Hand-over after my visit to a road-safety research institute. They study drowsiness and driver assistance, and they want to put test drivers in a real car that moves. They need a full-vehicle driving simulator: a complete hatchback on a motion platform, with a picture around it. Several similar institutes are asking, so plan for ten systems a year.

**The cab.** A five-door hatchback, 4.0 m long with a 2,470 mm wheelbase. Stripped and fitted out it weighs about 800 kg. Occupants and test gear add 480 kg.

**Motion.** All six directions, each measured from mid-height:
- 500 mm of total height travel
- ±300 mm forward and sideways
- ±14° pitch and roll, ±20° yaw
- 0.4 m/s and 25°/s

**Picture.** At least 140° wide from the driver's seat, and steady while the car moves.

**The room.** 8.0 m wide and 7.5 m deep, with a concrete floor. The ceiling is 4,455 mm above the floor and may carry 250 kg. The loading door is 3.0 m wide and 2.5 m high. The whole system may weigh 3.5 t without occupants. It is a clean, heated room with ordinary dust.

**Supply.** 400 V three-phase, fused at 63 A, 30 kW.

**Duty.** Eight hours a day, 250 days a year, for ten years.

**Safety.** Members of the public ride in it. There must be stops in the cab and in the room. After a power cut the cab must come down level within a minute. If a drive fails as well, one person must be able to bring it down from any position.

**Money.** This is a premium product. Buyers compare motion and safety first, but they do ask about service.

**Our side.** We are special-machine builders. Large tooling never pays back at ten a year. Installation is three fitters, a hoist and a hired forklift.

## Design

**What has to move, and what may stand still**

First the moving mass. The fitted car comes to about 815 kg, a steel frame under it to about 280 kg with its joint blocks, and the payload is 480 kg. That makes 1,575 kg.

Should the picture ride with the car? A half-round screen of 3,380 mm radius and 4,400 mm height has 46.7 m² of skin. In 2 mm aluminium that is 250 kg, and its frame with the two end posts weighs about 640 kg. Carrying it all would add more than half to the load, so the screen stands on the floor and the projectors hang from the ceiling. The image computers, which lie outside this design, have to correct for the car's movement.

For the motion itself I compare stacked slides and tilting frames with six equal legs. In a stack, every stage carries all those above it, and each stage is a different machine. Six legs share the load and are one design built sixty times a year. I take the legs.

**Six legs under a low ceiling**

The lower joints lie in three pairs centred on a 1,165 mm radius, the upper ones on 985 mm. In plan each leg runs 862 mm. With a leg of 1,260 mm drawn in, the upper joints stand √(1,260² − 862²) = 919 mm above the lower ones.

A 400 mm stroke is tempting. I keep 20 mm at each end for the limit switches, so the leg works from 1,280 to 1,640 mm, and that gives only 449 mm of height. A leg 100 mm shorter gives 470 mm. Both miss 500, so the stroke is 500 mm and the working range 1,280 to 1,740 mm.

Motor in line or folded back? In line, with a coupling about as tall as the belt drive, the 312 mm motor lengthens the leg and lifts the parked car by about 395 mm. The cabin floor would then be 1.75 m up, and at full height the roof would come within 0.4 m of the projectors. Folded back beside the barrel, the motor costs a belt but no height. The parked roof is at 2,644 mm and rises to 3,236 mm at the upper switches, and the projectors end at 3,951 mm.

The joint seats are square to a 55° slope, the legs' own near mid-stroke. The legs slope 47° parked and 61° fully out, so the joints bend little in plain heave and keep their ±35° and ±40° for tilting.

**One leg, from motor to joint**

Parked and level, a leg carries 1,575 × 9.81 / (6 × 0.729) = 3.5 kN on average. The load's centre lies about 0.2 m ahead of the platform's, so the two front legs carry nearly 5 kN. Tilting makes the shares more uneven still, so I want well over twice the average. On a 10 mm lead at 89 % efficiency, a 3 kW motor at 3,000 rpm (9.5 N m) gives 5.3 kN, hardly more than the front legs need at rest. A 4.7 kW motor gives 15 N m and 8.3 kN, with 16.5 kN peak. At 3,000 rpm the 32 × 10 screw moves 500 mm/s.

The belt runs 1:1 over 28-tooth pulleys. Its peak pull is 30 N m / 35.7 mm = 840 N. The motor carries both brake and encoder, which are bought as one unit. The price is that the belt holds the cab, and if it breaks, that leg drops. Each screw therefore needs a spring-applied brake of its own that closes as soon as the belt breaks; it must sit above the pulley, so that the belt still comes off past the screw's lower end, and it will lengthen the leg. The lowering key must release it too, but only in short pulses, still to be tested, because without the belt nothing else slows the screw. The 30 mm belt is changed every two years. The leg is parked and stays in its joints for this; its hood, belt cover and motor with its plate come off.

Two angular-contact bearings, back to back, take the screw's thrust in both directions. The barrel is an aluminium extrusion, 135 mm outside, with key grooves and screw ports already in the section. A simple die is the one special tool I allow, because the alternative is cutting grooves down a 787 mm bore sixty times a year. The bore is honed straight through at 100 mm and hard anodised. The piston runs in it on two wear bands, and two acetal keys stop it turning. The rod is bought chromed hollow shafting, 60 mm outside and 36 mm inside, threaded at both ends.

Because the rod cannot turn, a swivel on two taper roller bearings sits between it and the upper joint. The universal joints use one fork throughout, 24 per system, milled from C45 with both ears bored in one set-up. Each cross has four ground trunnions in sealed needle cups. One screw holds each trunnion, so a joint comes apart in place.

Most other leg parts are turned or milled from bar, tube and plate; the motor hood and a small lug are laser-cut. At sixty a year neither castings nor moulds pay.

**Base, frame and cables**

Two of the lower pairs lie in one line across the room, so the base is a T: one cross bar and one rear arm. Both are 8 mm steel bent to channels 410 mm wide and 68 mm deep, whose tops lie 80 mm above the floor, with solid pads at the tips for the joint blocks and floor anchors. Leg cables run inside the channels and rise through openings near each pair.

The upper frame is three 20 mm corner plates on three hollow beams. Two bearers on top take the car's floor with eight M12 bolts.

The drives sit in a box on the rear arm. One cable bundle leaves its lid, goes up a mast and hangs in a free loop 1,280 mm long to the car's floor. The floor gets no further than 1,150 mm from the mast.

**Screen and projectors**

The screen comes in seven sections of about 65 kg, which three fitters can carry. Four sections would weigh over 90 kg each and be 2.7 m wide. Each is a welded frame of rolled 40 mm tube. The skins are bonded on only after the frame stands plumb, so that site errors stay out of the picture.

Three projectors hang from a ring truss of rolled tube. With sheet decks, hangers and projectors it weighs about 195 kg.

**Stopping and coming down**

Software limits come first, then magnetic switches 20 mm before the stroke ends, then a polyurethane buffer at each end. The lower buffer absorbs 710 J. I estimate that 707 J reaches it if a leg hits at full speed with its motor still driving at rated force. That is no margin at all, and at peak force, over the buffer's 29 mm squeeze, it becomes 707 + (16.5 − 8.3) × 29 = 945 J. Fully squeezed, the buffer also pushes with 45 kN, far above the drive's 16.5 kN, and about 45 − 8.3 = 37 kN of it passes through the joints. Both go on the test list, but first the buffers at both ends must become longer and softer. Their size has to be worked out for peak force, and the parked cab may stand higher for it.

On a stop, the legs brake electrically, the motor brakes close after 0.2 s, as the screw brakes must once they are drawn, and the contactor drops after 0.4 s.

In a power cut a battery feeds the drives at low voltage, and all six legs go home in step. The longest moves at 15 mm/s, so 500 mm takes 33 s. If a drive is dead too, a key and a selector release one leg's motor brake at a time, and later its screw brake with it, while the other five legs hold. Releasing all six together would tip the cab.

**Assembly and service**

Legs are built and run on the bench. On site the order is:
1. Base, box and legs
2. Upper frame, lowered onto the legs and pinned
3. Car, by forklift
4. Screen frame, then its skins
5. Projector ring

The ball nut is greased through a plugged port with the leg parked.

**Check against the brief**

- Height travel 500 mm: met, 565 mm between switches.
- ±300 mm: met. From mid-height the longest leg is √(1,509² + 2 × 862 × 300 + 300²) = 1,699 mm, against 1,740.
- Pitch and roll ±14°: met. The longest leg is √(809² + 269² + 1,477²) = 1,705 mm.
- Yaw ±20°: met. The longest leg is √(1,189² + 1,239²) = 1,717 mm.
- 0.4 m/s: met, because no leg ever has to move faster than the cab. 25°/s: met, 0.436 rad/s × 0.995 m = 0.43 m/s against 0.5.
- 480 kg payload: met at rest and level, nearly 5 kN in the front legs against 8.3 kN. Leg forces in the extreme corners and under acceleration must be worked out before release, then tested with ballast.
- Picture 140°: met. With the eyes about 0.7 m behind the screen's axis the screen spans 2 × atan(3,380/700) = 157°, and 147° with the car 0.3 m further back. It stands still, as do the projectors. Coverage right to the edges, brightness and blending are to be tested.
- Room: met as drawn. The system is 7.2 m wide over the switch box, of 8.0 m, and 5.95 m deep parked, under 7 m with the car moved back and turned, of 7.5 m. The fence and the parked steps must still be given their places.
- Ceiling: met, 4,455 mm and about 195 kg of the 250 allowed.
- Door: met. The widest piece is the ring, 2.46 m across against 3.0 m; the car and the 4.4 m screen sections go in lengthwise.
- Mass 3.5 t: met as drawn by estimate, about 3.1 t. Whether the other 0.4 t covers the screw brakes, the new buffers, the spare drive and the steps isn't shown until they are sized.
- Supply: met for plain lifting, missed at full power. Lifting the cab at 0.5 m/s takes 15.5 kN × 0.5 m/s = 7.7 kW. All six drives at rated power would draw about 54 A of the 63, but 6 × 4.7 = 28.2 kW at the shafts, with losses and about 1 kW for controls and cab, is over 30 kW. The controller must cap the legs' total power.
- Ten years: to be tested. At the front legs' 4.9 kN the screw is good for (47.1/4.9)³ = 890 million turns, or 8,900 km. Over 20,000 hours that is a mean of 0.12 m/s. The legs' real travel and loads, and from them the life of bearings, joints and welds, must be worked out first.
- Stops in cab and room: provided, to be tested.
- Down within a minute: met by calculation, 33 s, to be tested. Six screw brakes at about 0.66 A each raise the battery's load from 18.4 to 22.4 A. A 20 A unit would fall 2.4 A short, so a 40 A one is fitted.
- Down from any position with a dead drive: missed. It works from ordinary poses, but by my estimate not from every extreme corner. A spare battery-fed drive must take over the dead one's motor from the switch box, and the network and DC link, which run from drive to drive, must bypass the dead one, so that all six legs can go home in step. The switching and the room in the drive box have to be worked out.
- Ordinary dust: provided for, with rod wipers, sealed needle cups and filters on the drive box's fans.
- Installation: planned for three fitters, with the forklift for the car. How the hoist raises the ring has to be worked out.
- Cost: not costed. Bought parts and shop hours must be priced before we make an offer.

One more trade-off: the parked cabin floor is 1.35 m up, high enough for a bad fall. Steps with a landing and handrails must come with the system. A switch at their parking place goes into the stop circuit with the fence gate's, so that the legs cannot start until the steps are clear of the cab. Safe boarding is missed until the steps are worked out: the landing has to reach about half a metre over the leg motors and leave the car's doors room to swing.

The model that follows still lacks the screw brakes, the new buffers, the spare drive and the steps. We will not release it for building until the first three are worked out and the travels checked again with the longer legs, and nobody should board before the steps are there.

design.py (build123d, millimetres) builds the pieces and their assembly, and ends with product, the parts list, where each made piece names the folder of its shop programs. Its other words: bodies: what moves as one, the first standing still; joins: how the copies of a body hold; joints: a tree, each at 0 in the pose drawn; stops: copies that meet at the end of a range; loops: pins that close a linkage; couples: gears, screws, belts and cables; cables: drawn only; order: each copy with the way it comes from, and how far; show: about six seconds of the product at work; stands: false if it is held, hung or bolted down; mounted: what a wall, door or bench holds; yearly: how many are made in a year; spec: the ratings, loads, sizes and flows of such a product; drives: what moves each axis; tools: tool points with their payload. Part 1 of 5:

FILE: design.py
"""Driving simulator: a hatchback on a six-leg electric platform, inside a half-round screen, under a projector ring."""
import functools
import math

from build123d import *


LOW, HIGH = (Align.CENTER, Align.CENTER, Align.MIN), (Align.CENTER, Align.CENTER, Align.MAX)
CUT = Mode.SUBTRACT
PITCH = {3: 0.5, 4: 0.7, 5: 0.8, 6: 1, 8: 1.25, 10: 1.5, 12: 1.75, 16: 2}  # ISO 261 coarse
TAP_DRILL = {3: 2.5, 4: 3.3, 5: 4.2, 6: 5, 8: 6.8, 10: 8.5, 12: 10.2, 16: 14}
CLEAR = {3: 3.4, 4: 4.5, 5: 5.5, 6: 6.6, 8: 9, 10: 11, 12: 13.5, 16: 17.5, 20: 22}  # ISO 273 medium
COUNTERBORE = {8: 15, 10: 18, 16: 26, 20: 33}
CAP_HEAD = {3: (5.5, 2.5), 4: (7, 3), 5: (8.5, 4), 6: (10, 5), 8: (13, 6), 10: (16, 8), 12: (18, 10), 16: (24, 14)}  # ISO 4762: head, key
WELD_GAP, SEAT_PRESS = 0.1, 0.04  # a pressed seat is this much under its bearing
DOWEL_ROOMS = (0, 0.2)  # of two dowels one locates; the other only clocks, in a wider hole


def sin(degrees):
    return math.sin(math.radians(degrees))


def cos(degrees):
    return math.cos(math.radians(degrees))


def tan(degrees):
    return math.tan(math.radians(degrees))


def polar(radius, angles):
    return [(radius * cos(a), radius * sin(a)) for a in angles]


def corners(x, y):
    return [(x, y), (-x, y), (-x, -y), (x, -y)]


def level(spots, z):
    return [(x, y, z) for x, y in spots]


def facing(at, way):
    """A place whose z axis points along way."""
    return Plane(at, z_dir=way).location


def under(spots, z):
    return [Location((x, y, z), (180, 0, 0)) for x, y in spots]


def tapped(d, deep):
    """A blind tapped hole below z = 0, with the tap drill two pitches deeper."""
    core, floor = TAP_DRILL[d] / 2, -deep - 2 * PITCH[d]
    outline = [(0, 0, 0), (d / 2, 0, 0), (d / 2, 0, -deep), (core, 0, -deep), (core, 0, floor), (0, 0, floor - core * tan(20))]
    return Solid.revolve(Face(Wire.make_polygon(outline)), 360, Axis.Z)


def steps(start, *rows, bore=False, lead=0.5):
    """The line (r, z) of a stepped diameter from rows (d, end z[, chamfer]); every standing edge has its lead-in, unless its chamfer is 0."""
    line, sign = [], -1 if bore else 1
    for k, (d, end, *own) in enumerate(rows):
        c = own[0] if own else lead
        stands = lambda other: c and (not 0 <= other < len(rows) or sign * (d - rows[other][0]) > 2 * c)
        line += [(d / 2 - sign * c, start), (d / 2, start + c)] if stands(k - 1) else [(d / 2, start)]
        line += [(d / 2, end - c), (d / 2 - sign * c, end)] if stands(k + 1) else [(d / 2, end)]
        start = end
    return line


def half_section(outside, bore=(), grooves=(), recesses=()):
    """What is revolved about z. grooves lie outside and recesses inside, each as (d, from z, to z)."""
    ring = lambda points: Face(Wire.make_polygon([(r, 0, z) for r, z in points]))
    face = ring([*outside, *(bore or [(0, outside[0][1]), (0, outside[-1][1])])[::-1]])
    for far, slots in ((max(r for r, _ in outside) + 1, grooves), (0, recesses)):
        for d, z0, z1 in slots:
            face -= ring([(d / 2, z0), (far, z0), (far, z1), (d / 2, z1)])
    return face


def strip(start, heading, thick, runs):
    """The section of bent sheet along its middle line. A run is a flat length, or a bend (degrees to the left, inside radius)."""
    at, edges = Vector(*start), []
    way = lambda angle: Vector(cos(angle), sin(angle))
    across = lambda: Edge.make_line(at + way(heading + 90) * thick / 2, at - way(heading + 90) * thick / 2)
    edges.append(across())
    for run in runs:
        if isinstance(run, tuple):
            angle, radius = run[0], run[1] + thick / 2
            out = heading - math.copysign(90, angle)
            centre = at - way(out) * radius
            edges += [Edge.make_three_point_arc(*(centre + way(out + angle * k / 2) * (radius + s * thick / 2) for k in range(3))) for s in (1, -1)]
            at, heading = centre + way(out + angle) * radius, heading + angle
        else:
            edges += [Edge.make_line(p, p + way(heading) * run) for p in (at + way(heading + s) * thick / 2 for s in (90, -90))]
            at += way(heading) * run
    return Face(Wire(edges + [across()]))


def box_section(wide, high, wall):
    """Cold-formed hollow section, EN 10219."""
    with BuildSketch() as section:
        RectangleRounded(wide, high, 2 * wall)
        RectangleRounded(wide - 2 * wall, high - 2 * wall, wall, mode=CUT)
    return section.sketch


def thread(male, d, pitch, start, end):
    return {"male": male, "d": d, "pitch": pitch, "from": list(start), "to": list(end)}


# ---- Standard parts ----
@functools.cache
def make_cap_screw(d, length):
    head, key = CAP_HEAD[d]
    with BuildPart() as screw:
        Cylinder(d / 2, length, align=HIGH)
        Cylinder(head / 2, d, align=LOW)
        with BuildSketch(Plane.XY.offset(d)):
            RegularPolygon(key / 2, 6, major_radius=False)
        extrude(amount=-0.55 * d, mode=CUT)
    return screw.part


@functools.cache
def make_button_screw(length, d=5, head=9.5, high=2.75, key=3):
    with BuildPart() as screw:
        revolve(half_section([(d / 2, -length), (d / 2, 0), (head / 2, 0), (head / 2, 0.4), (0.4 * head, 0.62 * high), (0.2 * head, high)]), axis=Axis.Z)
        with BuildSketch(Plane.XY.offset(high)):
            RegularPolygon(key / 2, 6, major_radius=False)
        extrude(amount=-0.7 * high, mode=CUT)
    return screw.part


SUNK_HEAD = 17.92  # ISO 10642 M8, 90 degrees


def make_sunk_screw(length, d=8, key=5):
    with BuildPart() as screw:
        revolve(half_section([(d / 2, -length), (d / 2, (d - SUNK_HEAD) / 2), (SUNK_HEAD / 2, 0)]), axis=Axis.Z)
        with BuildSketch():
            RegularPolygon(key / 2, 6, major_radius=False)
        extrude(amount=-0.4 * d, mode=CUT)
    return screw.part


SEMS_WASHERS = {6: (14, 1.6), 8: (17, 1.6)}


def make_sems_screw(d, length):
    """A cap screw with a captive washer; z = 0 is the washer's underside."""
    washer, thick = SEMS_WASHERS[d]
    with BuildPart() as screw:
        with Locations((0, 0, thick)):
            add(make_cap_screw(d, length))
        Cylinder(washer / 2, thick, align=LOW)
    return screw.part


def make_grommet(size, corner, sheet, lip=3):
    """A rubber edge in an oblong hole, in a sheet whose top is z = 0."""
    with BuildPart() as grommet:
        for top, bottom, out in ((lip, 0, lip), (0, -sheet, 0), (-sheet, -sheet - lip, lip)):
            with BuildSketch(Plane.XY.offset(bottom)):
                RectangleRounded(size[0] + 2 * out, size[1] + 2 * out, corner + out)
                RectangleRounded(size[0] - 2 * lip, size[1] - 2 * lip, corner - lip, mode=CUT)
            extrude(amount=top - bottom)
    return grommet.part


def make_set_screw(d=6, length=10, key=3):
    with BuildPart() as screw:
        Cylinder(d / 2, length, align=HIGH)
        with BuildSketch():
            RegularPolygon(key / 2, 6, major_radius=False)
        extrude(amount=-length / 3, mode=CUT)
    return screw.part


def make_nut(d, flats, high):
    with BuildPart() as nut:
        with BuildSketch():
            RegularPolygon(flats / 2, 6, major_radius=False)
            Circle(d / 2, mode=CUT)
        extrude(amount=high)
    return nut.part


def make_dowel(d, length):
    with BuildPart() as dowel:
        revolve(half_section(steps(0, (d, length), lead=d / 10)), axis=Axis.Z)
    return dowel.part


def make_ring(bore, outside, high):
    with BuildPart() as ring:
        Cylinder(outside / 2, high, align=LOW)
        if bore:
            Cylinder(bore / 2, high, align=LOW, mode=CUT)
    return ring.part


def make_split_ring(bore, outside, high, gap):
    with BuildPart() as ring:
        Cylinder(outside / 2, high, align=LOW)
        Cylinder(bore / 2, high, align=LOW, mode=CUT)
        Box(gap, outside, high, align=(Align.CENTER, Align.MAX, Align.MIN), mode=CUT)
    return ring.part


def make_shaft_circlip(groove=19, thick=1.2, lug=4, back=2.6, gap=3.6, eye=2):
    """DIN 471, 20 x 1.2."""
    inner, across = groove / 2, (gap + lug) / 2
    down = math.sqrt((inner + lug - eye) ** 2 - across**2)
    with BuildPart() as ring:
        with BuildSketch() as flat:
            with Locations((0, 0.2 * back)):
                Circle(inner + 0.8 * back)
            with Locations((-across, -0.6 * inner), (across, -0.6 * inner)):
                Rectangle(lug, inner + lug, align=(Align.CENTER, Align.MAX))
            Circle(inner + lug, mode=Mode.INTERSECT)
            Circle(inner, mode=CUT)
            Rectangle(gap, inner + 2 * lug, align=(Align.CENTER, Align.MAX), mode=CUT)
            fillet(flat.vertices(), 0.15 * back)
            with Locations((-across, -down), (across, -down)):
                Circle(eye / 2, mode=CUT)
        extrude(amount=thick)
    return ring.part


def make_locknut(d, outside, high, slot=5):
    with BuildPart() as nut:
        Cylinder(outside / 2, high, align=LOW)
        Cylinder(d / 2, high, align=LOW, mode=CUT)
        with PolarLocations(outside / 2, 4):
            Box(4, slot, high, align=LOW, mode=CUT)
    return nut.part


RIVET_NUT_D, RIVET_NUT_BODY, RIVET_NUT_NECK, RIVET_NUT_HEAD, RIVET_NUT_HT, RIVET_NUT_L, RIVET_NUT_TL = 5, 6.9, 5.6, 10, 1, 13, 5.5


def make_rivet_nut():
    """Drawn before it is set; the collar that folds behind the sheet is left out"""
    with BuildPart() as nut:
        Cylinder(RIVET_NUT_HEAD / 2, RIVET_NUT_HT, align=LOW)
        Cylinder(RIVET_NUT_BODY / 2, RIVET_NUT_L - RIVET_NUT_HT, align=HIGH)
        chamfer(nut.faces().sort_by(Axis.Z)[0].edges(), 0.4)
        with Locations((0, 0, (RIVET_NUT_HT - RIVET_NUT_L) / 2 - 0.3)):
            with PolarLocations(RIVET_NUT_BODY / 2, 24):  # straight knurl
                Box(0.3, 0.06 * RIVET_NUT_BODY, RIVET_NUT_L - RIVET_NUT_HT - 0.6, mode=CUT)
        Cylinder(RIVET_NUT_D / 2, 3 * RIVET_NUT_L, mode=CUT)
        with Locations((0, 0, RIVET_NUT_HT - RIVET_NUT_L + RIVET_NUT_TL)):  # the neck that folds
            Cylinder(RIVET_NUT_NECK / 2, RIVET_NUT_L, align=LOW, mode=CUT)
    return nut.part


# ---- The platform's layout: three pairs of legs between two circles of joints ----
CENTRE = Vector(340, -680, 0)  # the driver's seat lies on the screen's middle plane
LOWER_R, LOWER_GAP, DECK_Z = 1165, 120, 80  # circle, half the distance within a pair, top of the base
UPPER_R, UPPER_GAP = 985, 140
LEG, STROKE = 1260, 500  # between joint centres, drawn in
LOWER_PAIRS, UPPER_PAIRS = (270, 30, 150), (330, 90, 210)
SEAT_RISE = 55  # the legs' slope at mid-stroke, where the joints stand straight
MOTOR_ROLL = 35  # the motors lie this far above the legs' outer side
JOINT_SWING = {"lower": 35, "upper": 40}
LEG_PLAN = Vector(UPPER_R, -UPPER_GAP).rotate(Axis.Z, 60) - Vector(LOWER_R, LOWER_GAP)
LOWER_SPLAY = math.degrees(math.atan2(-LEG_PLAN.X, LEG_PLAN.Y))  # a leg's run in plan, inward from its pair's line
UPPER_SPLAY = 60 - LOWER_SPLAY

# ---- Universal joint: two forks with sealed needle cups, and a cross on four trunnions that one screw each holds ----
FORK_REACH, FORK_FLOOR, FORK_SPAN, EAR_R, EAR_IN = 80, 60, 114, 30, 33.15
FORK_SCREWS, FORK_BORE_DEEP = corners(19, 17), 10.5
PILOT_L, PILOT_W, PILOT_H, PILOT_PLAY = 80, 14, 4, 0.06  # the oblong pilot that locates and clocks a fork
CUP_BORE, CUP_PLAY, CUP_D, CUP_L, CUP_AT = 25, 0.04, 32, 20, 34  # HK2520-2RS, greased for life; its needles and lips run on the trunnion
CROSS, CROSS_T, CROSS_CORNER, CROSS_SOCKET = 63, 44, 9, 16
WASHER = (26, 44, 1.5)  # PTFE-lined thrust washer
TRUNNION_AT, TRUNNION_L, TRUNNION_PLAY = CROSS / 2 - CROSS_SOCKET, 45, 0.02  # it slips into the cross, H7/g6
TRUNNION_RIM, RIM_T, TRUNNION_SEAT = 34, 3, 36  # the rim covers the cup, and a puller takes hold under it
TRUNNION = dict(outside=steps(0, (CUP_BORE - TRUNNION_PLAY, CROSS_SOCKET, 1), (CUP_BORE, TRUNNION_L - RIM_T), (TRUNNION_RIM, TRUNNION_L)),
                bore=[(CLEAR[8] / 2, 0), (CLEAR[8] / 2, TRUNNION_SEAT), (COUNTERBORE[8] / 2 - 0.8, TRUNNION_SEAT), (COUNTERBORE[8] / 2, TRUNNION_SEAT + 0.8), (COUNTERBORE[8] / 2, TRUNNION_L)])
RELIEF_R = 1  # the half-round run-outs for the grinding wheel
RELIEF_ZS = (CROSS_SOCKET + RELIEF_R, TRUNNION_L - RIM_T - RELIEF_R)


def make_fork():
    with BuildPart() as fork:
        with BuildSketch(Plane.YZ):
            Circle(EAR_R)
            Rectangle(2 * EAR_R, FORK_REACH, align=(Align.CENTER, Align.MAX))
        extrude(amount=FORK_SPAN / 2, both=True)
        with Locations((0, 0, -FORK_FLOOR)):
            Box(2 * EAR_IN, 2 * EAR_R, FORK_FLOOR + EAR_R, align=LOW, mode=CUT)
        Cylinder((CUP_D - SEAT_PRESS) / 2, FORK_SPAN, rotation=(0, 90, 0), mode=CUT)
        with Locations(*[facing((side * FORK_SPAN / 2, 0, 0), (side, 0, 0)) for side in (1, -1)]):
            Cone(CUP_D / 2 - 0.5, CUP_D / 2 + 0.5, 1, align=HIGH, mode=CUT)
        with BuildSketch(Plane.XY.offset(-FORK_REACH)):
            SlotOverall(PILOT_L - PILOT_PLAY, PILOT_W - PILOT_PLAY)
        extrude(amount=-PILOT_H)
        chamfer(fork.edges().group_by(Axis.Z)[0], 0.5)
        with Locations(*level(FORK_SCREWS, -FORK_FLOOR)):
            Cylinder(COUNTERBORE[10] / 2, FORK_BORE_DEEP, align=HIGH, mode=CUT)
            Cylinder(CLEAR[10] / 2, FORK_REACH, align=HIGH, mode=CUT)
    return fork.part


def fork_seat(deep=None):
    """What a fork needs below the face z = 0 that it stands on: the pilot's pocket and four M10 holes, blind or through."""
    with BuildPart() as seat:
        with BuildSketch():
            SlotOverall(PILOT_L, PILOT_W)
        extrude(amount=-PILOT_H - 0.5)
        with Locations(*FORK_SCREWS):
            add(tapped(10, deep)) if deep else Cylinder(5, 25, align=HIGH)
    return seat.part


ARMS = [facing((0, 0, 0), way) for way in ((1, 0, 0), (-1, 0, 0), (0, 1, 0), (0, -1, 0))]  # the cross's four arms


def make_cross():
    with BuildPart() as cross:
        Box(CROSS, CROSS, CROSS_T)
        chamfer(cross.edges().filter_by(Axis.Z), CROSS_CORNER)
        with Locations(*[arm * Pos(0, 0, CROSS / 2) for arm in ARMS]):
            Cylinder(CUP_BORE / 2, CROSS_SOCKET, align=HIGH, mode=CUT)
            Cone(CUP_BORE / 2, CUP_BORE / 2 + 0.5, 0.5, align=HIGH, mode=CUT)
        with Locations(ARMS[0], ARMS[2]):
            Cylinder(4, CROSS, mode=CUT)  # M8
    return cross.part


def make_trunnion():
    with BuildPart() as trunnion:
        revolve(half_section(**TRUNNION), axis=Axis.Z)
        with Locations(*[(0, 0, z) for z in RELIEF_ZS]):
            Torus(CUP_BORE / 2, RELIEF_R, mode=CUT)
    return trunnion.part


def make_needle_cup():
    with BuildPart() as cup:
        revolve(half_section(steps(0, (CUP_D, CUP_L), lead=0.7)), axis=Axis.Z)
        Cylinder((CUP_BORE + CUP_PLAY) / 2, CUP_L, align=LOW, mode=CUT)
    return cup.part


# ---- Joint blocks: each carries the two dark forks of a pair. x along the pair, y outward, the foot on z = 0 ----
BLOCK_R, BLOCK_H, SEAT_Z = 62, 80, 42
BLOCK_BOLTS, BLOCK_DOWELS = corners(20, 30), [(0, 49), (0, -49)]  # four M16, two 10 mm dowels
BLOCK_THREAD, BLOCK_DOWEL_DEEP, SEAT_THREAD = 28, 16, 18
BLOCK_BOLT_Z, PAD_THREAD = 40, 33  # the lower blocks are bolted from above, between their forks
JOINT_RISE = SEAT_Z + FORK_REACH * sin(SEAT_RISE)
BLOCKS = {"lower": (LOWER_GAP, LOWER_SPLAY, MOTOR_ROLL), "upper": (UPPER_GAP, UPPER_SPLAY, 0)}


def seat(block, side):
    """The slanted face under one fork: z along the leg at mid-stroke, x along the fork's pin."""
    gap, splay, roll = BLOCKS[block]
    run, out = Vector(side * cos(splay), -sin(splay)), Vector(side * sin(splay), cos(splay))
    normal = run * cos(SEAT_RISE) + Vector(0, 0, sin(SEAT_RISE))
    up = Vector(0, 0, cos(SEAT_RISE)) - run * sin(SEAT_RISE)
    return Plane((side * (gap - FORK_REACH * cos(SEAT_RISE) * cos(splay)), 0, SEAT_Z), x_dir=out * cos(roll) + up * sin(roll), z_dir=normal)


def block_shift(block):
    return FORK_REACH * cos(SEAT_RISE) * sin(BLOCKS[block][1])


def make_joint_block(block):
    seats = [seat(block, side) for side in (1, -1)]
    with BuildPart() as body:
        with BuildSketch():
            SlotCenterToCenter(2 * seats[0].origin.X, 2 * BLOCK_R)
        extrude(amount=BLOCK_H)
        for face in seats:
            split(bisect_by=face, keep=Keep.BOTTOM)
        with Locations(*[face.location for face in seats]):
            add(fork_seat(SEAT_THREAD), mode=CUT)
        if block == "lower":
            with Locations(*level(BLOCK_BOLTS, BLOCK_H)):
                CounterBoreHole(CLEAR[16] / 2, COUNTERBORE[16] / 2, BLOCK_H - BLOCK_BOLT_Z)
        else:
            with Locations(*under(BLOCK_BOLTS, 0)):
                add(tapped(16, BLOCK_THREAD), mode=CUT)
        with Locations(*BLOCK_DOWELS):
            Cylinder(5, BLOCK_DOWEL_DEEP, align=LOW, mode=CUT)
    return body.part


FRAME_Z = DECK_Z + 2 * JOINT_RISE + math.sqrt(LEG**2 - LEG_PLAN.length**2)  # where the upper blocks hang
pair_place = lambda angle: Pos(CENTRE) * Rot(0, 0, angle - 90)
LOWER_BLOCKS = [pair_place(a) * Pos(0, LOWER_R + block_shift("lower"), DECK_Z) for a in LOWER_PAIRS]
UPPER_BLOCKS = [pair_place(a) * Pos(0, UPPER_R + block_shift("upper"), FRAME_Z) * Rot(0, 180, 0) for a in UPPER_PAIRS]


class Leg:
    """The places of one leg: its own frame (z up the leg, x toward the motor), and its forks and crosses."""

    def __init__(self, pair, side):
        self.foot_fork = LOWER_BLOCKS[pair] * seat("lower", side).location * Pos(0, 0, FORK_REACH)
        self.head_fork = UPPER_BLOCKS[pair if side < 0 else pair - 1] * seat("upper", side).location * Pos(0, 0, FORK_REACH)
        self.foot, self.head = self.foot_fork.position, self.head_fork.position
        self.z = (self.head - self.foot).normalized()
        self.foot_pin, self.head_pin = Plane(self.foot_fork).x_dir, Plane(self.head_fork).x_dir
        self.y, self.top_pin = (self.z.cross(pin).normalized() for pin in (self.foot_pin, self.head_pin))
        self.x = self.y.cross(self.z)
        self.place = Plane(self.foot, x_dir=self.x, z_dir=self.z).location
        self.swivel = Plane(self.foot, x_dir=self.top_pin, z_dir=self.z).location
        self.low_fork = Plane(self.foot, x_dir=self.y, z_dir=-self.z).location
        self.top_fork = self.swivel * Pos(0, 0, LEG)
        self.foot_cross = Plane(self.foot, x_dir=self.foot_pin, z_dir=self.foot_pin.cross(self.y)).location
        self.head_cross = Plane(self.head, x_dir=self.head_pin, z_dir=self.head_pin.cross(self.top_pin)).location
        self.pair, self.side = pair, side

    def at(self, x, y, z):
        return self.foot + self.x * x + self.y * y + self.z * z


LEGS = [Leg(pair, side) for pair in range(3) for side in (-1, 1)]


# ---- Fold-back cylinder. z runs up the leg from the lower joint's centre, x toward the motor ----
# All threads of the legs and joints, the rod's and the clamp ring's too, are set with medium thread-locking compound
BARREL_D, BARREL_BORE, SPIGOT_D = 135, 100, 99.9  # the bore is honed straight through to H8 and hard anodised
COVER_Z, CASE_Z, CEILING_Z, CASE_TOP, BARREL_Z, BARREL_TOP = FORK_REACH, 100, 180, 190, 240, 1027
TIES, TIE_THREAD = polar(58, range(0, 360, 60)), 24  # screw ports of the barrel
KEYWAY_W, KEYWAY_R, GUIDE_ANGLES = 16, 55, (90, 270)  # the grooves that keep the piston from turning
TRACK_ANGLE, TRACK_W, TRACK_R = 210, 6.5, 61.5  # the end switches' track on the underside
NIPPLE_ANGLE, PORT_D = 150, 12  # with the leg parked, the nut's own nipple lies behind a plugged port
BREATHER_ANGLE, BREATHER_Z = 330, 970
CASE_NOSE, CASE_CORNER, POCKET_R, POCKET_NOSE, CASE_SEAT = 250, 12, 46, 240, 88
COVER_SCREWS = polar(57, (150, 210)) + [(x, y) for x in (47, 137, 227) for y in (57, -57)]
COVER_DOWELS, COVER_THREAD, DOWEL_DEEP = [(72, 57), (72, -57)], 18, 12
# The foot plate carries the fork. The belt cover comes off with the leg in place; through it the belt is checked, and changed every two years with the leg parked
COVER_SPLIT, COVER_SEAM = 88, 0.4
FOOT_SCREWS, BELT_COVER_SCREWS = ([spot for spot in COVER_SCREWS if (spot[0] < COVER_SPLIT) == foot] for foot in (True, False))
BELT_PITCH, BELT_W, BELT_TEETH, PULLEY_TEETH, BELT_Z = 8, 30, 70, 28, 152  # HTD 560-8M-30, 1 : 1
MOTOR_X = (BELT_TEETH - PULLEY_TEETH) * BELT_PITCH / 2
PULLEY_R, PULLEY_FLANGE, PULLEY_HUB, PULLEY_SET_Z = PULLEY_TEETH * BELT_PITCH / (2 * math.pi), 78, 50, 180
SHAFT_D, KEY_W, KEY_L, KEY_Z, KEY_FLOOR, KEY_PRESS = 22, 6, 32, 169, 7.5, 0.03  # DIN 6885 A 6 x 6 x 32, keyway P9
# A countersunk M8 screw in each shaft's end draws a thick washer against the pulley, and the pulley against the shaft's shoulder
PULLEY_FACE, FLANGE_T, END_WASHER, END_THREAD = BELT_W / 2 + 2, 2, (CLEAR[8], 32, 5), 21
HUB_DOWN = Location((0, 0, 2 * BELT_Z), (180, 0, 0))  # the screw's pulley; the foot plate lies 9 under its end screw: the belt passes there, and the screw cannot work out
HUB_Z = 2 * BELT_Z - CASE_TOP
SCREW_END, SCREW_SHOULDER = HUB_Z + 3, BELT_Z + PULLEY_FACE + FLANGE_T
MOTOR_Z, MOTOR_SIDE, MOTOR_FLANGE, MOTOR_PILOT, MOTOR_L, MOTOR_SHAFT = 202, 130, 14, 110, 312, 57  # 130 mm servo flange
MOTOR_SCREWS = polar(145 / 2, (45, 135, 225, 315))
PLATE_L, PLATE_SCREWS, TENSION, MOTOR_WINDOW = 140, corners(59, 22), 3, 84  # the plate slides 3 each way
TENSION_LUG, LUG_SCREW_ZS, PULL_Z, LUG_TOP = (22, 56, 6), (159, 175), 196, 206  # a screw in this lug draws the plate out to tighten the belt, and keeps it there
SOCKET_X, SOCKET_Y, SOCKET_Z = 260, 22, 420  # the motor's two angled sockets
MOTOR_LEADS, DUCT_X = ((14, SOCKET_Y), (9, -SOCKET_Y)), 261.5  # power and encoder cables: diameter, place behind the hood
SADDLE, SADDLE_Z, SADDLE_SEAT = (21, 68, 24), 135, 15.5  # their clamp on the case's nose
HOOD_T, HOOD_BEND, HOOD_W, HOOD_IN, HOOD_OUT, HOOD_TONGUE = 1.5, 4, 69, 30, 275, 235
HOOD_FOOT, HOOD_HEM, HOOD_TOP, HOOD_CLEAR, HOOD_SEAM = 95, 188, 560, 70.5, 0.1
HOOD_SCREWS, HOOD_SCREW_Z = (MOTOR_X - 30, MOTOR_X + 30), 196
THRUST_BORE, THRUST_D, THRUST_W, THRUST_Z = 25, 62, 17, 193  # two matched 7305 B, back to back; the locknut closes their preload
SCREW_SEAL, SEAL_Z, SLEEVE_L = (30, 47, 7), 183, 12.5  # DIN 3760 A on a hardened inner ring: it keeps grease off the belt
SCREW_D, SCREW_LEAD, SCREW_L, TIP_D, TIP_L = 32, 10, 775, 20, 20
SCREW_Z, LOCKNUT_T = THRUST_Z + 2 * THRUST_W, 7
TIP_Z = SCREW_Z + SCREW_L
# Polyurethane of 95 Shore A, 12 MPa when squeezed 35 % (29 mm): the lower then takes 710 J at 45 kN and fills 82 % of its room, the upper 530 J at 33 kN and 85 %.
# A leg at full speed carries 290 J; with its share of the weight, and the motor still driving at rated force, 707 J reach the lower and 519 J the upper
BUFFER_Z, BUFFERS = BARREL_Z + 5, {"lower": (46, 83, 84), "upper": (62, 86, 84)}
STRIKER_Z = BUFFER_Z + BUFFERS["lower"][2]
STRIKER_D, STRIKER_BORE, STRIKER_T, STRIKER_RIM, STRIKER_SEAT = 97, 36, 14, 1.5, 9  # the flat face that meets the lower buffer
NUT_D, NUT_L, NUT_FLANGE, NUT_FLATS, NUT_T = 50, 90, 80, 62, 12  # DIN 69051 form B
NUT_Z = STRIKER_Z + STRIKER_T
PISTON_Z, OIL_Z = NUT_Z + NUT_T, NUT_Z + NUT_T / 2
PISTON_D, PISTON_TOP = 99, BARREL_TOP - BUFFERS["upper"][2] - STROKE
NECK, NECK_TOP, ROD_SOCKET = (50, 1.5), PISTON_TOP + 24, PISTON_TOP + 30  # the rod screws onto the piston's neck
NUT_SCREWS, NUT_THREAD = polar(65 / 2, [NIPPLE_ANGLE + a for a in (45, 90, 135, 225, 270, 315)]), 21
BAND, BAND_ZS = (96.8, 99.8, 15), (PISTON_Z + 5, PISTON_TOP - 20)
GUIDE_L, GUIDE_H, GUIDE_Z, GUIDE_FLOOR = 40, 10, (PISTON_Z + PISTON_TOP) / 2, 44.5
GUIDE_W, GUIDE_PRESS = KEYWAY_W - 0.5, 0.04  # the grooves stay as extruded
MAGNET_D, MAGNET_T, MAGNET_Z, MAGNET_FLOOR = 10, 3, GUIDE_Z, 46
ROD_D, ROD_BORE, ROD_TOP = 60, 36, 1091  # ground f7
CAP_D, CAP_Z, CAP_TOP, CAP_BORE_DEEP, CAP_SOCKET = 145, 985, 1066, 9, 133  # its collar is centred on the barrel's turned end
BUSH, WIPER = (60.06, 65, 30), (60, 70, 7)  # ISO 3547 in a seat of 65 H7
BUSH_TOP = BARREL_TOP + BUSH[2]
SWIVEL_D, SWIVEL_Z, LID_Z, LID_TOP = 120, 1100, 1160, LEG - FORK_REACH
TAPER_BORE, TAPER_D, TAPER_T, TAPER_CUP, TAPER_ZS = 30, 55, 17, 13, (1126, 1132)  # two 32006 back to back, packed with grease
SWIVEL_SEAL = (40, TAPER_D, 7)  # DIN 3760 A
LID_SCREWS, LID_BORE_DEEP, LID_THREAD, COLLAR_FLATS, COLLAR_T = polar(48, (60, 120, 240, 300)), 9, 17, 55, 8
RING_PINS = polar(28.5, (0, 180))

HOUSING = dict(outside=steps(CEILING_Z + 1, (CASE_SEAT - 0.04, CASE_TOP), (BARREL_D, BARREL_Z), (SPIGOT_D, BUFFER_Z)), recesses=[(69, SCREW_Z - 2, SCREW_Z + 2)],
               bore=steps(CEILING_Z + 1, (SCREW_SEAL[1], SEAL_Z + SCREW_SEAL[2], 1), (42, THRUST_Z - 1, 0), (54, THRUST_Z, 0), (THRUST_D, SCREW_Z - 2), (68, BUFFER_Z, 1), bore=True))
CLAMP_RING = dict(outside=steps(SCREW_Z, (68, BUFFER_Z, 1)), bore=steps(SCREW_Z, (46, BUFFER_Z), bore=True))
STRIKER = dict(outside=steps(STRIKER_Z, (STRIKER_D, NUT_Z + STRIKER_RIM, 1)), bore=steps(STRIKER_Z, (STRIKER_BORE, NUT_Z), (NUT_FLANGE + 0.1, NUT_Z + STRIKER_RIM), bore=True))
PISTON = dict(outside=steps(PISTON_Z, (PISTON_D, PISTON_TOP, 1), (NECK[0], NECK_TOP, 1)), bore=steps(PISTON_Z, (NUT_D, NUT_Z + NUT_L + 1), (ROD_BORE, NECK_TOP), bore=True),
              grooves=[*((BAND[0], z - 0.1, z + BAND[2] + 0.1) for z in BAND_ZS), (47.5, PISTON_TOP, PISTON_TOP + 4)])
BARREL = dict(outside=steps(BARREL_Z, (BARREL_D, CAP_Z - 1, 0), (CAP_SOCKET - 0.06, BARREL_TOP)), bore=steps(BARREL_Z, (BARREL_BORE, BARREL_TOP, 1), bore=True))
ROD = dict(outside=steps(PISTON_TOP, (ROD_D, ROD_TOP, 0.8)), bore=steps(PISTON_TOP, (NECK[0], ROD_SOCKET), (ROD_BORE, ROD_TOP - 35), (40, ROD_TOP), bore=True),
           recesses=[(NECK[0] + 1, ROD_SOCKET - 4, ROD_SOCKET), (41, ROD_TOP - 35, ROD_TOP - 31)])
TIP_SUPPORT = dict(outside=steps(TIP_Z, (ROD_BORE - 0.4, TIP_Z + TIP_L - 0.1, 1)), bore=steps(TIP_Z, (TIP_D + 0.1, TIP_Z + TIP_L - 0.1), bore=True))
TIP_VENTS = polar(14, (0, 120, 240))
CAP = dict(outside=steps(CAP_Z, (CAP_D, CAP_TOP, 2)), bore=steps(CAP_Z, (CAP_SOCKET, BARREL_TOP), (BUSH[1], BUSH_TOP), (ROD_D + 1, CAP_TOP - WIPER[2]), (WIPER[1], CAP_TOP), bore=True))
CONE_ZS = (TAPER_ZS[0] - TAPER_T, TAPER_ZS[1] + TAPER_T)
SPINDLE = dict(outside=steps(ROD_TOP - 28, (40, ROD_TOP, 1), (ROD_D, ROD_TOP + COLLAR_T), (SWIVEL_SEAL[0], CONE_ZS[0], 1), (TAPER_BORE, CONE_ZS[1] + 9, 1)),
               grooves=[(37.5, ROD_TOP - 4, ROD_TOP), (27.5, CONE_ZS[1] - 4, CONE_ZS[1] - 1)])
SWIVEL = dict(outside=steps(SWIVEL_Z, (SWIVEL_D, LID_Z, 1), (69.96, LID_Z + 3)), bore=steps(SWIVEL_Z, (TAPER_D - SEAT_PRESS, TAPER_ZS[0]), (48, TAPER_ZS[1]), (TAPER_D - SEAT_PRESS, LID_Z + 3), bore=True))
LID = dict(outside=steps(LID_Z, (SWIVEL_D, LID_TOP, 1)), bore=[(35.5, LID_Z), (35, LID_Z + 0.5), (35, LID_Z + 3.5), (0, LID_Z + 3.5), (0, LID_TOP)])


def radial(angle, radius, z):
    return Rot(0, 0, angle) * Location((radius, 0, z), (0, 90, 0))


def nose_outline(radius, nose):
    """Round about the screw, square with round corners beyond the motor."""
    with BuildSketch() as outline:
        Circle(radius)
        Rectangle(nose, 2 * radius, align=(Align.MIN, Align.CENTER))
        fillet(outline.vertices().group_by(Axis.X)[-1], CASE_CORNER)
    return outline.sketch


def cover_outline(foot):
    """The case's outline on one side of the split."""
    edge = COVER_SPLIT if foot else COVER_SPLIT + COVER_SEAM
    return split(nose_outline(BARREL_D / 2, CASE_NOSE), Plane.YZ.offset(edge), Keep.BOTTOM if foot else Keep.TOP, Mode.PRIVATE)


def make_belt_cover():
    with BuildPart() as cover:
        extrude(Plane.XY.offset(COVER_Z) * cover_outline(False), amount=CASE_Z - COVER_Z)
        with Locations(*level(BELT_COVER_SCREWS, CASE_Z)):
            Hole(CLEAR[8] / 2)
    return cover.part


def make_foot_plate():
    with BuildPart() as cover:
        extrude(Plane.XY.offset(COVER_Z) * cover_outline(True), amount=CASE_Z - COVER_Z)
        with Locations(Location((0, 0, COVER_Z), (180, 0, 90))):
            add(fork_seat(), mode=CUT)
        with Locations(*level(FOOT_SCREWS, CASE_Z)):
            Hole(CLEAR[8] / 2)
        for spot, room in zip(level(COVER_DOWELS, CASE_Z), DOWEL_ROOMS):
            with Locations(spot):
                Hole((6 + room) / 2)
    return cover.part


def make_belt_case():
    with BuildPart() as case:
        extrude(Plane.XY.offset(CASE_Z) * nose_outline(BARREL_D / 2, CASE_NOSE), amount=CASE_TOP - CASE_Z)
        extrude(Plane.XY.offset(CASE_Z) * nose_outline(POCKET_R, POCKET_NOSE), amount=CEILING_Z - CASE_Z, mode=CUT)
        with BuildSketch(Plane.XY.offset(CEILING_Z)):
            Circle(CASE_SEAT / 2)
            with Locations(*TIES):
                Circle(CLEAR[8] / 2)
            with Locations((MOTOR_X, 0)):
                SlotCenterToCenter(2 * TENSION, MOTOR_WINDOW)
                with Locations(*PLATE_SCREWS):
                    SlotCenterToCenter(2 * TENSION, CLEAR[8])
        extrude(amount=CASE_TOP - CEILING_Z, mode=CUT)
        with Locations(*level(TIES, CASE_Z)):
            Cylinder(COUNTERBORE[8] / 2, CEILING_Z - CASE_Z, align=LOW, mode=CUT)
        with Locations(*under(COVER_SCREWS, CASE_Z)):
            add(tapped(8, COVER_THREAD), mode=CUT)
        with Locations(*level(COVER_DOWELS, CASE_Z)):
            Cylinder(3, DOWEL_DEEP, align=LOW, mode=CUT)
        for d, heights in ((5, [SADDLE_Z]), (6, LUG_SCREW_ZS)):
            with Locations(*[radial(0, CASE_NOSE, z) for z in heights]):
                Hole(d / 2, CASE_NOSE - POCKET_NOSE)
    return case.part


LUG_PLACE = Plane((CASE_NOSE, 0, LUG_TOP), x_dir=(0, 1, 0), z_dir=(1, 0, 0)).location


def make_tension_lug():
    with BuildPart() as lug:
        with BuildSketch():
            RectangleRounded(*TENSION_LUG[:2], 3, align=(Align.CENTER, Align.MAX))
            with Locations(*[(0, z - LUG_TOP) for z in (*LUG_SCREW_ZS, PULL_Z)]):
                Circle(CLEAR[6] / 2, mode=CUT)
        extrude(amount=TENSION_LUG[2])
    return lug.part


def make_cable_clamp():
    with BuildPart() as clamp:
        with BuildSketch(Plane.XY.offset(SADDLE_Z)):
            with Locations((CASE_NOSE, 0)):
                Rectangle(*SADDLE[:2], align=(Align.MIN, Align.CENTER))
            for d, y in MOTOR_LEADS:
                with Locations((DUCT_X, y)):
                    Circle(d / 2, mode=CUT)
        extrude(amount=SADDLE[2] / 2, both=True)
        with Locations(radial(0, CASE_NOSE + SADDLE[0], SADDLE_Z)):
            CounterBoreHole(CLEAR[5] / 2, 5, SADDLE[0] - SADDLE_SEAT)
    return clamp.part


def make_motor_plate():
    with BuildPart() as plate:
        with BuildSketch(Plane.XY.offset(CASE_TOP)):
            RectangleRounded(PLATE_L, BARREL_D, 5)
            Circle(MOTOR_PILOT / 2, mode=CUT)
            with Locations(*MOTOR_SCREWS, *PLATE_SCREWS):
                Circle(4, mode=CUT)
        extrude(amount=MOTOR_Z - CASE_TOP)
        with Locations(*[facing((x - MOTOR_X, side * BARREL_D / 2, HOOD_SCREW_Z), (0, side, 0)) for x in HOOD_SCREWS for side in (1, -1)]):
            add(tapped(5, 10), mode=CUT)
        with Locations(radial(0, PLATE_L / 2, PULL_Z)):
            Hole(3, PLATE_L / 2)
    return plate.part


def make_bearing_housing():
    with BuildPart() as housing:
        revolve(half_section(**HOUSING), axis=Axis.Z)
        with Locations(*level(TIES, BARREL_Z)):
            Hole(CLEAR[8] / 2)
    return housing.part


def make_clamp_ring():
    with BuildPart() as ring:
        revolve(half_section(**CLAMP_RING), axis=Axis.Z)
        with Locations(*level(RING_PINS, BUFFER_Z)):
            Hole(2.5, 6)
    return ring.part


def barrel_section(bore):
    with BuildSketch() as section:
        Circle(BARREL_D / 2)
        Circle(bore / 2, mode=CUT)
        Rectangle(2 * KEYWAY_R, KEYWAY_W, rotation=GUIDE_ANGLES[0], mode=CUT)
        with PolarLocations(TRACK_R, 1, TRACK_ANGLE):
            Rectangle(10, TRACK_W, align=(Align.MIN, Align.CENTER), mode=CUT)
        with Locations(*TIES):
            Circle(TAP_DRILL[8] / 2, mode=CUT)
    return section.sketch


PORTS = [radial(NIPPLE_ANGLE, BARREL_D / 2, OIL_Z), radial(BREATHER_ANGLE, BARREL_D / 2, BREATHER_Z)]


def make_barrel():
    with BuildPart() as barrel:
        extrude(Plane.XY.offset(BARREL_Z) * barrel_section(BARREL_BORE), amount=BARREL_TOP - BARREL_Z)
        revolve(half_section(**BARREL), axis=Axis.Z, mode=Mode.INTERSECT)
        with Locations(*under(TIES, BARREL_Z), *level(TIES, BARREL_TOP)):
            Cylinder(4, TIE_THREAD, align=HIGH, mode=CUT)
        with Locations(*PORTS):
            Cylinder(PORT_D / 2, 25, align=HIGH, mode=CUT)
    return barrel.part


def make_striker_plate():
    with BuildPart() as plate:
        revolve(half_section(**STRIKER), axis=Axis.Z)
        with Locations(*under(NUT_SCREWS, STRIKER_Z)):
            CounterBoreHole(CLEAR[8] / 2, COUNTERBORE[8] / 2, STRIKER_SEAT)
    return plate.part


def make_piston():
    with BuildPart() as piston:
        revolve(half_section(**PISTON), axis=Axis.Z)
        with Locations(*under(NUT_SCREWS, PISTON_Z)):
            add(tapped(8, NUT_THREAD), mode=CUT)
        with BuildSketch(*[radial(angle, GUIDE_FLOOR, GUIDE_Z) for angle in GUIDE_ANGLES]):
            SlotOverall(GUIDE_L - GUIDE_PRESS, GUIDE_W - GUIDE_PRESS)
        extrude(amount=GUIDE_H, mode=CUT)
        with Locations(radial(TRACK_ANGLE, MAGNET_FLOOR, MAGNET_Z)):
            Cylinder(MAGNET_D / 2 + 0.05, GUIDE_H, align=LOW, mode=CUT)
    return piston.part


def make_guide_key():
    with BuildPart() as key:
        with BuildSketch():
            SlotOverall(GUIDE_L, GUIDE_W)
        extrude(amount=GUIDE_H)
    return key.part


def make_rod():
    with BuildPart() as rod:
        revolve(half_section(**ROD), axis=Axis.Z)
    return rod.part


def make_tip_support():
    with BuildPart() as support:
        revolve(half_section(**TIP_SUPPORT), axis=Axis.Z)
        with Locations(*level(TIP_VENTS, TIP_Z + TIP_L)):
            Hole(2)
    return support.part


def make_buffer(end):
    bore, outside, high = BUFFERS[end]
    with BuildPart() as buffer:
        with BuildSketch():
            Circle(outside / 2)
            Circle(bore / 2, mode=CUT)
        extrude(amount=high)
    return buffer.part


def make_front_cap():
    with BuildPart() as cap:
        revolve(half_section(**CAP), axis=Axis.Z)
        with Locations(*level(TIES, CAP_TOP)):
            CounterBoreHole(CLEAR[8] / 2, COUNTERBORE[8] / 2, CAP_BORE_DEEP)
    return cap.part


def make_swivel_spindle():
    with BuildPart() as spindle:
        revolve(half_section(**SPINDLE), axis=Axis.Z)
        with Locations(*[(side * (COLLAR_FLATS + 10) / 2, 0, ROD_TOP) for side in (1, -1)]):
            Box(10, ROD_D, COLLAR_T, align=LOW, mode=CUT)
    return spindle.part


def make_swivel_housing():
    with BuildPart() as housing:
        revolve(half_section(**SWIVEL), axis=Axis.Z)
        with Locations(*level(LID_SCREWS, LID_Z)):
            add(tapped(8, LID_THREAD), mode=CUT)
    return housing.part


def make_swivel_lid():
    with BuildPart() as lid:
        revolve(half_section(**LID), axis=Axis.Z)
        with Locations((0, 0, LID_TOP)):
            add(fork_seat(), mode=CUT)
            with Locations(*LID_SCREWS):
                CounterBoreHole(CLEAR[8] / 2, COUNTERBORE[8] / 2, LID_BORE_DEEP)
    return lid.part


HOOD_KNEE = HOOD_BEND + HOOD_T
HOOD_FLANGE = HOOD_W - HOOD_KNEE - HOOD_SEAM / 2


def make_hood_half(side):
    """One side of the motor hood with half of its back and top; the halves are welded down the middle."""
    y, back, top = HOOD_W - HOOD_T / 2, HOOD_OUT - HOOD_KNEE, HOOD_TOP - HOOD_KNEE
    with BuildPart() as hood:
        with BuildSketch(Plane.XZ.offset(-HOOD_W)):
            Polygon((HOOD_IN, HOOD_HEM), (HOOD_TONGUE, HOOD_HEM), (HOOD_TONGUE, HOOD_FOOT), (back, HOOD_FOOT), (back, top), (HOOD_IN, top), align=None)
            with Locations(*[(x, HOOD_SCREW_Z) for x in HOOD_SCREWS]):
                Circle(CLEAR[5] / 2, mode=CUT)
        extrude(amount=HOOD_T)
        extrude(Plane.XY.offset(HOOD_FOOT) * strip((back, y), 0, HOOD_T, [(-90, HOOD_BEND), HOOD_FLANGE]), amount=top - HOOD_FOOT, dir=(0, 0, 1))
        extrude(Plane.YZ.offset(HOOD_IN) * strip((y, top), 90, HOOD_T, [(90, HOOD_BEND), HOOD_FLANGE]), amount=back - HOOD_IN, dir=(1, 0, 0))
        lap = HOOD_BEND - HOOD_SEAM
        with Locations((HOOD_OUT - HOOD_T, HOOD_SEAM / 2, top)):
            Box(HOOD_T, HOOD_FLANGE, lap, align=Align.MIN)
        with Locations((back, HOOD_SEAM / 2, HOOD_TOP - HOOD_T)):
            Box(lap, HOOD_FLANGE, HOOD_T, align=Align.MIN)
        with Locations((0, 0, HOOD_TOP)):
            Cylinder(HOOD_CLEAR, HOOD_T, align=HIGH, mode=CUT)
        if side < 0:
            mirror(about=Plane.XZ, mode=Mode.REPLACE)
    return hood.part


def keyway():
    return extrude(Plane.YZ.offset(KEY_FLOOR) * Pos(0, KEY_Z) * SlotOverall(KEY_L - KEY_PRESS, KEY_W - KEY_PRESS, rotation=90), amount=KEY_W)


KEY_SEAT = keyway()


def make_shaft_key():
    with BuildPart() as key:
        with BuildSketch():
            SlotOverall(KEY_L, KEY_W)
        extrude(amount=KEY_W)
    return key.part


def make_ball_screw():
    """The ball track is drawn plain"""
    with BuildPart() as screw:
        outside = steps(SCREW_END, (SHAFT_D, SCREW_SHOULDER), (THRUST_BORE, SCREW_Z), (SCREW_D, TIP_Z), (TIP_D, TIP_Z + TIP_L + 4))
        revolve(half_section(outside, grooves=[(TIP_D - 1, TIP_Z + TIP_L, TIP_Z + TIP_L + 1.3)]), axis=Axis.Z)
        add(HUB_DOWN * KEY_SEAT, mode=CUT)
        with Locations(*under([(0, 0)], SCREW_END)):
            add(tapped(8, END_THREAD), mode=CUT)
    return screw.part


def make_ball_nut():
    with BuildPart() as nut:
        with BuildSketch(Plane.XY.offset(NUT_Z)):
            Circle(NUT_FLANGE / 2)
            Rectangle(NUT_FLATS, NUT_FLANGE, rotation=NIPPLE_ANGLE, mode=Mode.INTERSECT)
            with Locations(*NUT_SCREWS):
                Circle(CLEAR[8] / 2, mode=CUT)
        extrude(amount=NUT_T)
        revolve(half_section(steps(NUT_Z, (NUT_D - 0.02, NUT_Z + NUT_L))), axis=Axis.Z)
        with Locations((0, 0, NUT_Z)):
            Cylinder(SCREW_D / 2 + 0.2, NUT_L, align=LOW, mode=CUT)
        with Locations(radial(NIPPLE_ANGLE, NUT_FLATS / 2, OIL_Z)):
            Cylinder(3, 8, align=HIGH, mode=CUT)
            Cylinder(1.5, 20, align=HIGH, mode=CUT)
    return nut.part


def make_thrust_ring(outer):
    """7305 B, the outer ring's back on z = 0: that ring, or the inner ring with its row of balls."""
    race = [(25.5, 5), (27.5, 8), (27.5, 11)]
    with BuildPart() as ring:
        if outer:
            revolve(half_section(steps(0, (THRUST_D, THRUST_W), lead=0.6), [(r + 0.03, z) for r, z in [(25.5, 0), *race[:2], (27.5, THRUST_W)]]), axis=Axis.Z)
        else:
            revolve(half_section([(17, 0), (17, 5), *race, (25, 13.5), (19, 13.5), (19, THRUST_W)], steps(0, (THRUST_BORE, THRUST_W), bore=True, lead=1)), axis=Axis.Z)
    return ring.part


def make_shaft_seal(shaft, outside, wide):
    """Its back on z = 0; the lip looks toward the grease."""
    r, rim = shaft / 2, outside / 2
    with BuildPart() as seal:
        revolve(half_section([(rim, 0), (rim, wide), (rim - 1.5, wide), (rim - 1.5, 1.5), (r + 2.5, 1.5), (r + 2.5, wide - 1)], [(r + 1, 0), (r, wide - 2.5), (r, wide - 1.5), (r + 0.5, wide - 1)]), axis=Axis.Z)
    return seal.part


def make_taper_ring(outer):
    """32006, the cup's back on z = 0: the cup, or the cone with its rollers."""
    race = lambda z: 22 + z * tan(16)
    with BuildPart() as ring:
        if outer:
            revolve(half_section(steps(0, (TAPER_D, TAPER_CUP), lead=0.8), [(race(z) + 0.03, z) for z in (0, TAPER_CUP)]), axis=Axis.Z)
        else:
            revolve(half_section([(18, 0), (18, 1), (race(1), 1), (race(14), 14), (21, 15), (21, TAPER_T)], steps(0, (TAPER_BORE, TAPER_T), bore=True, lead=1)), axis=Axis.Z)
    return ring.part

def make_pulley(flanges):
    """flanges: on which sides of the teeth. The motor's has none below, so that the belt slips on."""
    rim = PULLEY_R - 0.72
    with BuildPart() as pulley:
        with BuildSketch(Plane.XY.offset(BELT_Z)):
            Circle(rim)
            with PolarLocations(rim, PULLEY_TEETH, 180 / PULLEY_TEETH):
                Polygon((0.3, 3.2), (-3.5, 1.6), (-3.5, -1.6), (0.3, -3.2), align=None, mode=CUT)
        extrude(amount=PULLEY_FACE, both=True)
        with Locations(*[(0, 0, BELT_Z + side * (PULLEY_FACE + FLANGE_T / 2)) for side in flanges]):
            Cylinder(PULLEY_FLANGE / 2, FLANGE_T)
        with Locations((0, 0, CASE_TOP)):
            Cylinder(PULLEY_HUB / 2, CASE_TOP - BELT_Z, align=HIGH)
            Hole(SHAFT_D / 2)
            Box(SHAFT_D / 2 + 2.8, KEY_W, CASE_TOP, align=(Align.MIN, Align.CENTER, Align.MAX), mode=CUT)
        with Locations(radial(0, 0, PULLEY_SET_Z)):
            Cylinder(3, PULLEY_HUB, align=LOW, mode=CUT)
    return pulley.part


def make_end_washer():
    bore, outside, thick = END_WASHER
    with BuildPart() as washer:
        Cylinder(outside / 2, thick, align=LOW)
        with Locations((0, 0, thick)):
            CounterSinkHole(bore / 2, SUNK_HEAD / 2, counter_sink_angle=90)
    return washer.part


def on_belt(s, out):
    """The point s along the pitch line, clockwise from the top of the screw's pulley, and out beyond it."""
    half = MOTOR_X + math.pi * PULLEY_R
    if s >= half:
        x, y = on_belt(s - half, out)
        return MOTOR_X - x, -y
    turn = max(s - MOTOR_X, 0) / PULLEY_R
    return min(s, MOTOR_X) + (PULLEY_R + out) * math.sin(turn), (PULLEY_R + out) * math.cos(turn)


def make_belt():
    tooth = [(-2.8, -0.69), (-1.4, -3.8), (1.4, -3.8), (2.8, -0.69)]
    with BuildPart() as belt:
        with BuildSketch(Plane.XY.offset(BELT_Z)):
            with Locations((MOTOR_X / 2, 0)):
                SlotCenterToCenter(MOTOR_X, 2 * (PULLEY_R + 1.55))
            Polygon(*[on_belt((k + 0.5) * BELT_PITCH + s, out) for k in range(BELT_TEETH) for s, out in tooth][::-1], align=None, mode=CUT)
        extrude(amount=BELT_W / 2, both=True)
    return belt.part


def make_servo_motor():
    with BuildPart() as motor:
        with BuildSketch(Plane.XY.offset(MOTOR_Z)):
            RectangleRounded(MOTOR_SIDE, MOTOR_SIDE, 8)
            with Locations(*MOTOR_SCREWS):
                Circle(CLEAR[8] / 2, mode=CUT)
        extrude(amount=MOTOR_FLANGE)
        with BuildSketch(Plane.XY.offset(MOTOR_Z + MOTOR_FLANGE)):
            RegularPolygon(MOTOR_SIDE / 2 - 1, 8, major_radius=False, rotation=22.5)
        extrude(amount=MOTOR_L - MOTOR_FLANGE - 30)
        with Locations((0, 0, MOTOR_Z + MOTOR_L)):
            Cylinder(45, 30, align=HIGH)  # encoder cap
        with Locations((0, 0, MOTOR_Z - 5)):
            Cylinder(MOTOR_PILOT / 2 - 0.02, 5, align=LOW)
            Cylinder(15.03, 60, align=LOW, mode=CUT)
        with Locations(*[(SOCKET_X - MOTOR_X, y, SOCKET_Z) for y in (SOCKET_Y, -SOCKET_Y)]):
            Cylinder(11.5, 45, align=LOW)
            with Locations((0, 0, 33)):
                Box(32, 20, 20, align=(Align.MAX, Align.CENTER, Align.CENTER))
    return motor.part


def make_servo_shaft():
    with BuildPart() as shaft:
        revolve(half_section(steps(MOTOR_Z - MOTOR_SHAFT, (SHAFT_D, CASE_TOP), (30, MOTOR_Z + 54.9))), axis=Axis.Z)
        add(KEY_SEAT, mode=CUT)
        with Locations(*under([(0, 0)], MOTOR_Z - MOTOR_SHAFT)):
            add(tapped(8, END_THREAD), mode=CUT)
    return shaft.part


def make_breather():
    with BuildPart() as plug:
        Cylinder(PORT_D / 2, 8, align=HIGH)
        with BuildSketch():
            RegularPolygon(7, 6, major_radius=False)
        extrude(amount=3)
        Cylinder(5.5, 10, align=LOW)
    return plug.part


def make_grease_nipple():
    """DIN 3405 A, with a funnel for a pointed nozzle; its ball valve is left out"""
    with BuildPart() as nipple:
        Cylinder(3, 6, align=HIGH)
        with BuildSketch():
            RegularPolygon(3.5, 6, major_radius=False)
        extrude(amount=3)
        with Locations((0, 0, 3)):
            Cone(1, 2.5, 1.5, align=HIGH, mode=CUT)
            Hole(1)
    return nipple.part


def make_end_switch():
    with BuildPart() as switch:
        Box(30, TRACK_W, 5.5, align=LOW)
    return switch.part


# ---- Base: a T of two channels with a solid pad at each tip. Its origin lies under the middle of the cross bar ----
BASE = Pos(CENTRE.X, -20)
ARM_W, ARM_TOP, ARM_FOOT, ARM_T, ARM_BEND = 410, DECK_Z, 12, 8, 12
PAD_L, PAD_EDGE, SIDE_TIP, REAR_TIP = 270, 8, 1150, -2020
OPENING, OPENING_IN, OPENING_OFF = (90, 60), 430, 115  # cable openings: size, from the tip, from the arm's middle
ANCHOR_DEEP = 22  # twelve M20 floor anchors; the pads are shimmed level and grouted
PADS = {"rear": Pos(0, REAR_TIP + PAD_L / 2) * Rot(0, 0, -90), "right": Pos(SIDE_TIP - PAD_L / 2, 0), "left": Pos(PAD_L / 2 - SIDE_TIP, 0) * Rot(0, 0, 180)}  # x toward the tip
ANCHORS = {"rear": corners(95, 172), "right": [(95, 165), (-95, 165), (-100, -165), (-100, 60)], "left": [(95, -165), (-95, -165), (-100, 165), (-100, -60)]}
CROSS_BAR_L, REAR_ARM_L = 2 * (SIDE_TIP - PAD_L), -ARM_W / 2 - REAR_TIP - PAD_L
ARM_LEG = ARM_TOP - ARM_FOOT - ARM_T - ARM_BEND
ARM_RUNS = [ARM_LEG, (-90, ARM_BEND), ARM_W - 2 * (ARM_T + ARM_BEND), (-90, ARM_BEND), ARM_LEG]
CABLE_GATE = (240, 30)  # the notch where the rear arm meets the cross bar
BOX_W, BOX_L, BOX_H, BOX_T, BOX_BEND, BOX_Y = 700, 920, 448, 2, 2, -670
TRAY_T, TRAY_SCREWS, TRAY_WELL, TRAY_WELL_Y = 6, corners(150, 430), (140, 260), -220
OPENING_R, WELL_R = 8, 20
RESISTOR, RESISTOR_X = (490, 200, 150), 120  # the braking resistor's cage stands in the open, on the cross bar in front of the box
feet = lambda size: [(side * (size[0] / 2 + 9), 0) for side in (1, -1)]
RESISTOR_SCREWS = [(RESISTOR_X + x, y) for x, y in feet(RESISTOR)]
TRAY_EARTH, ARM_EARTH, LID_EARTH, EARTH_WINDOW = (298, 10), (150, 10), (150, 150), (26, 110)  # each has a screw of its own on bare metal


def pad_spots(pad, spots):
    """Holes of the pad's joint block, in the pad's own frame."""
    to_pad = (BASE * PADS[pad]).inverse() * LOWER_BLOCKS[list(PADS).index(pad)]
    return [tuple((to_pad * Pos(*spot)).position)[:2] for spot in spots]
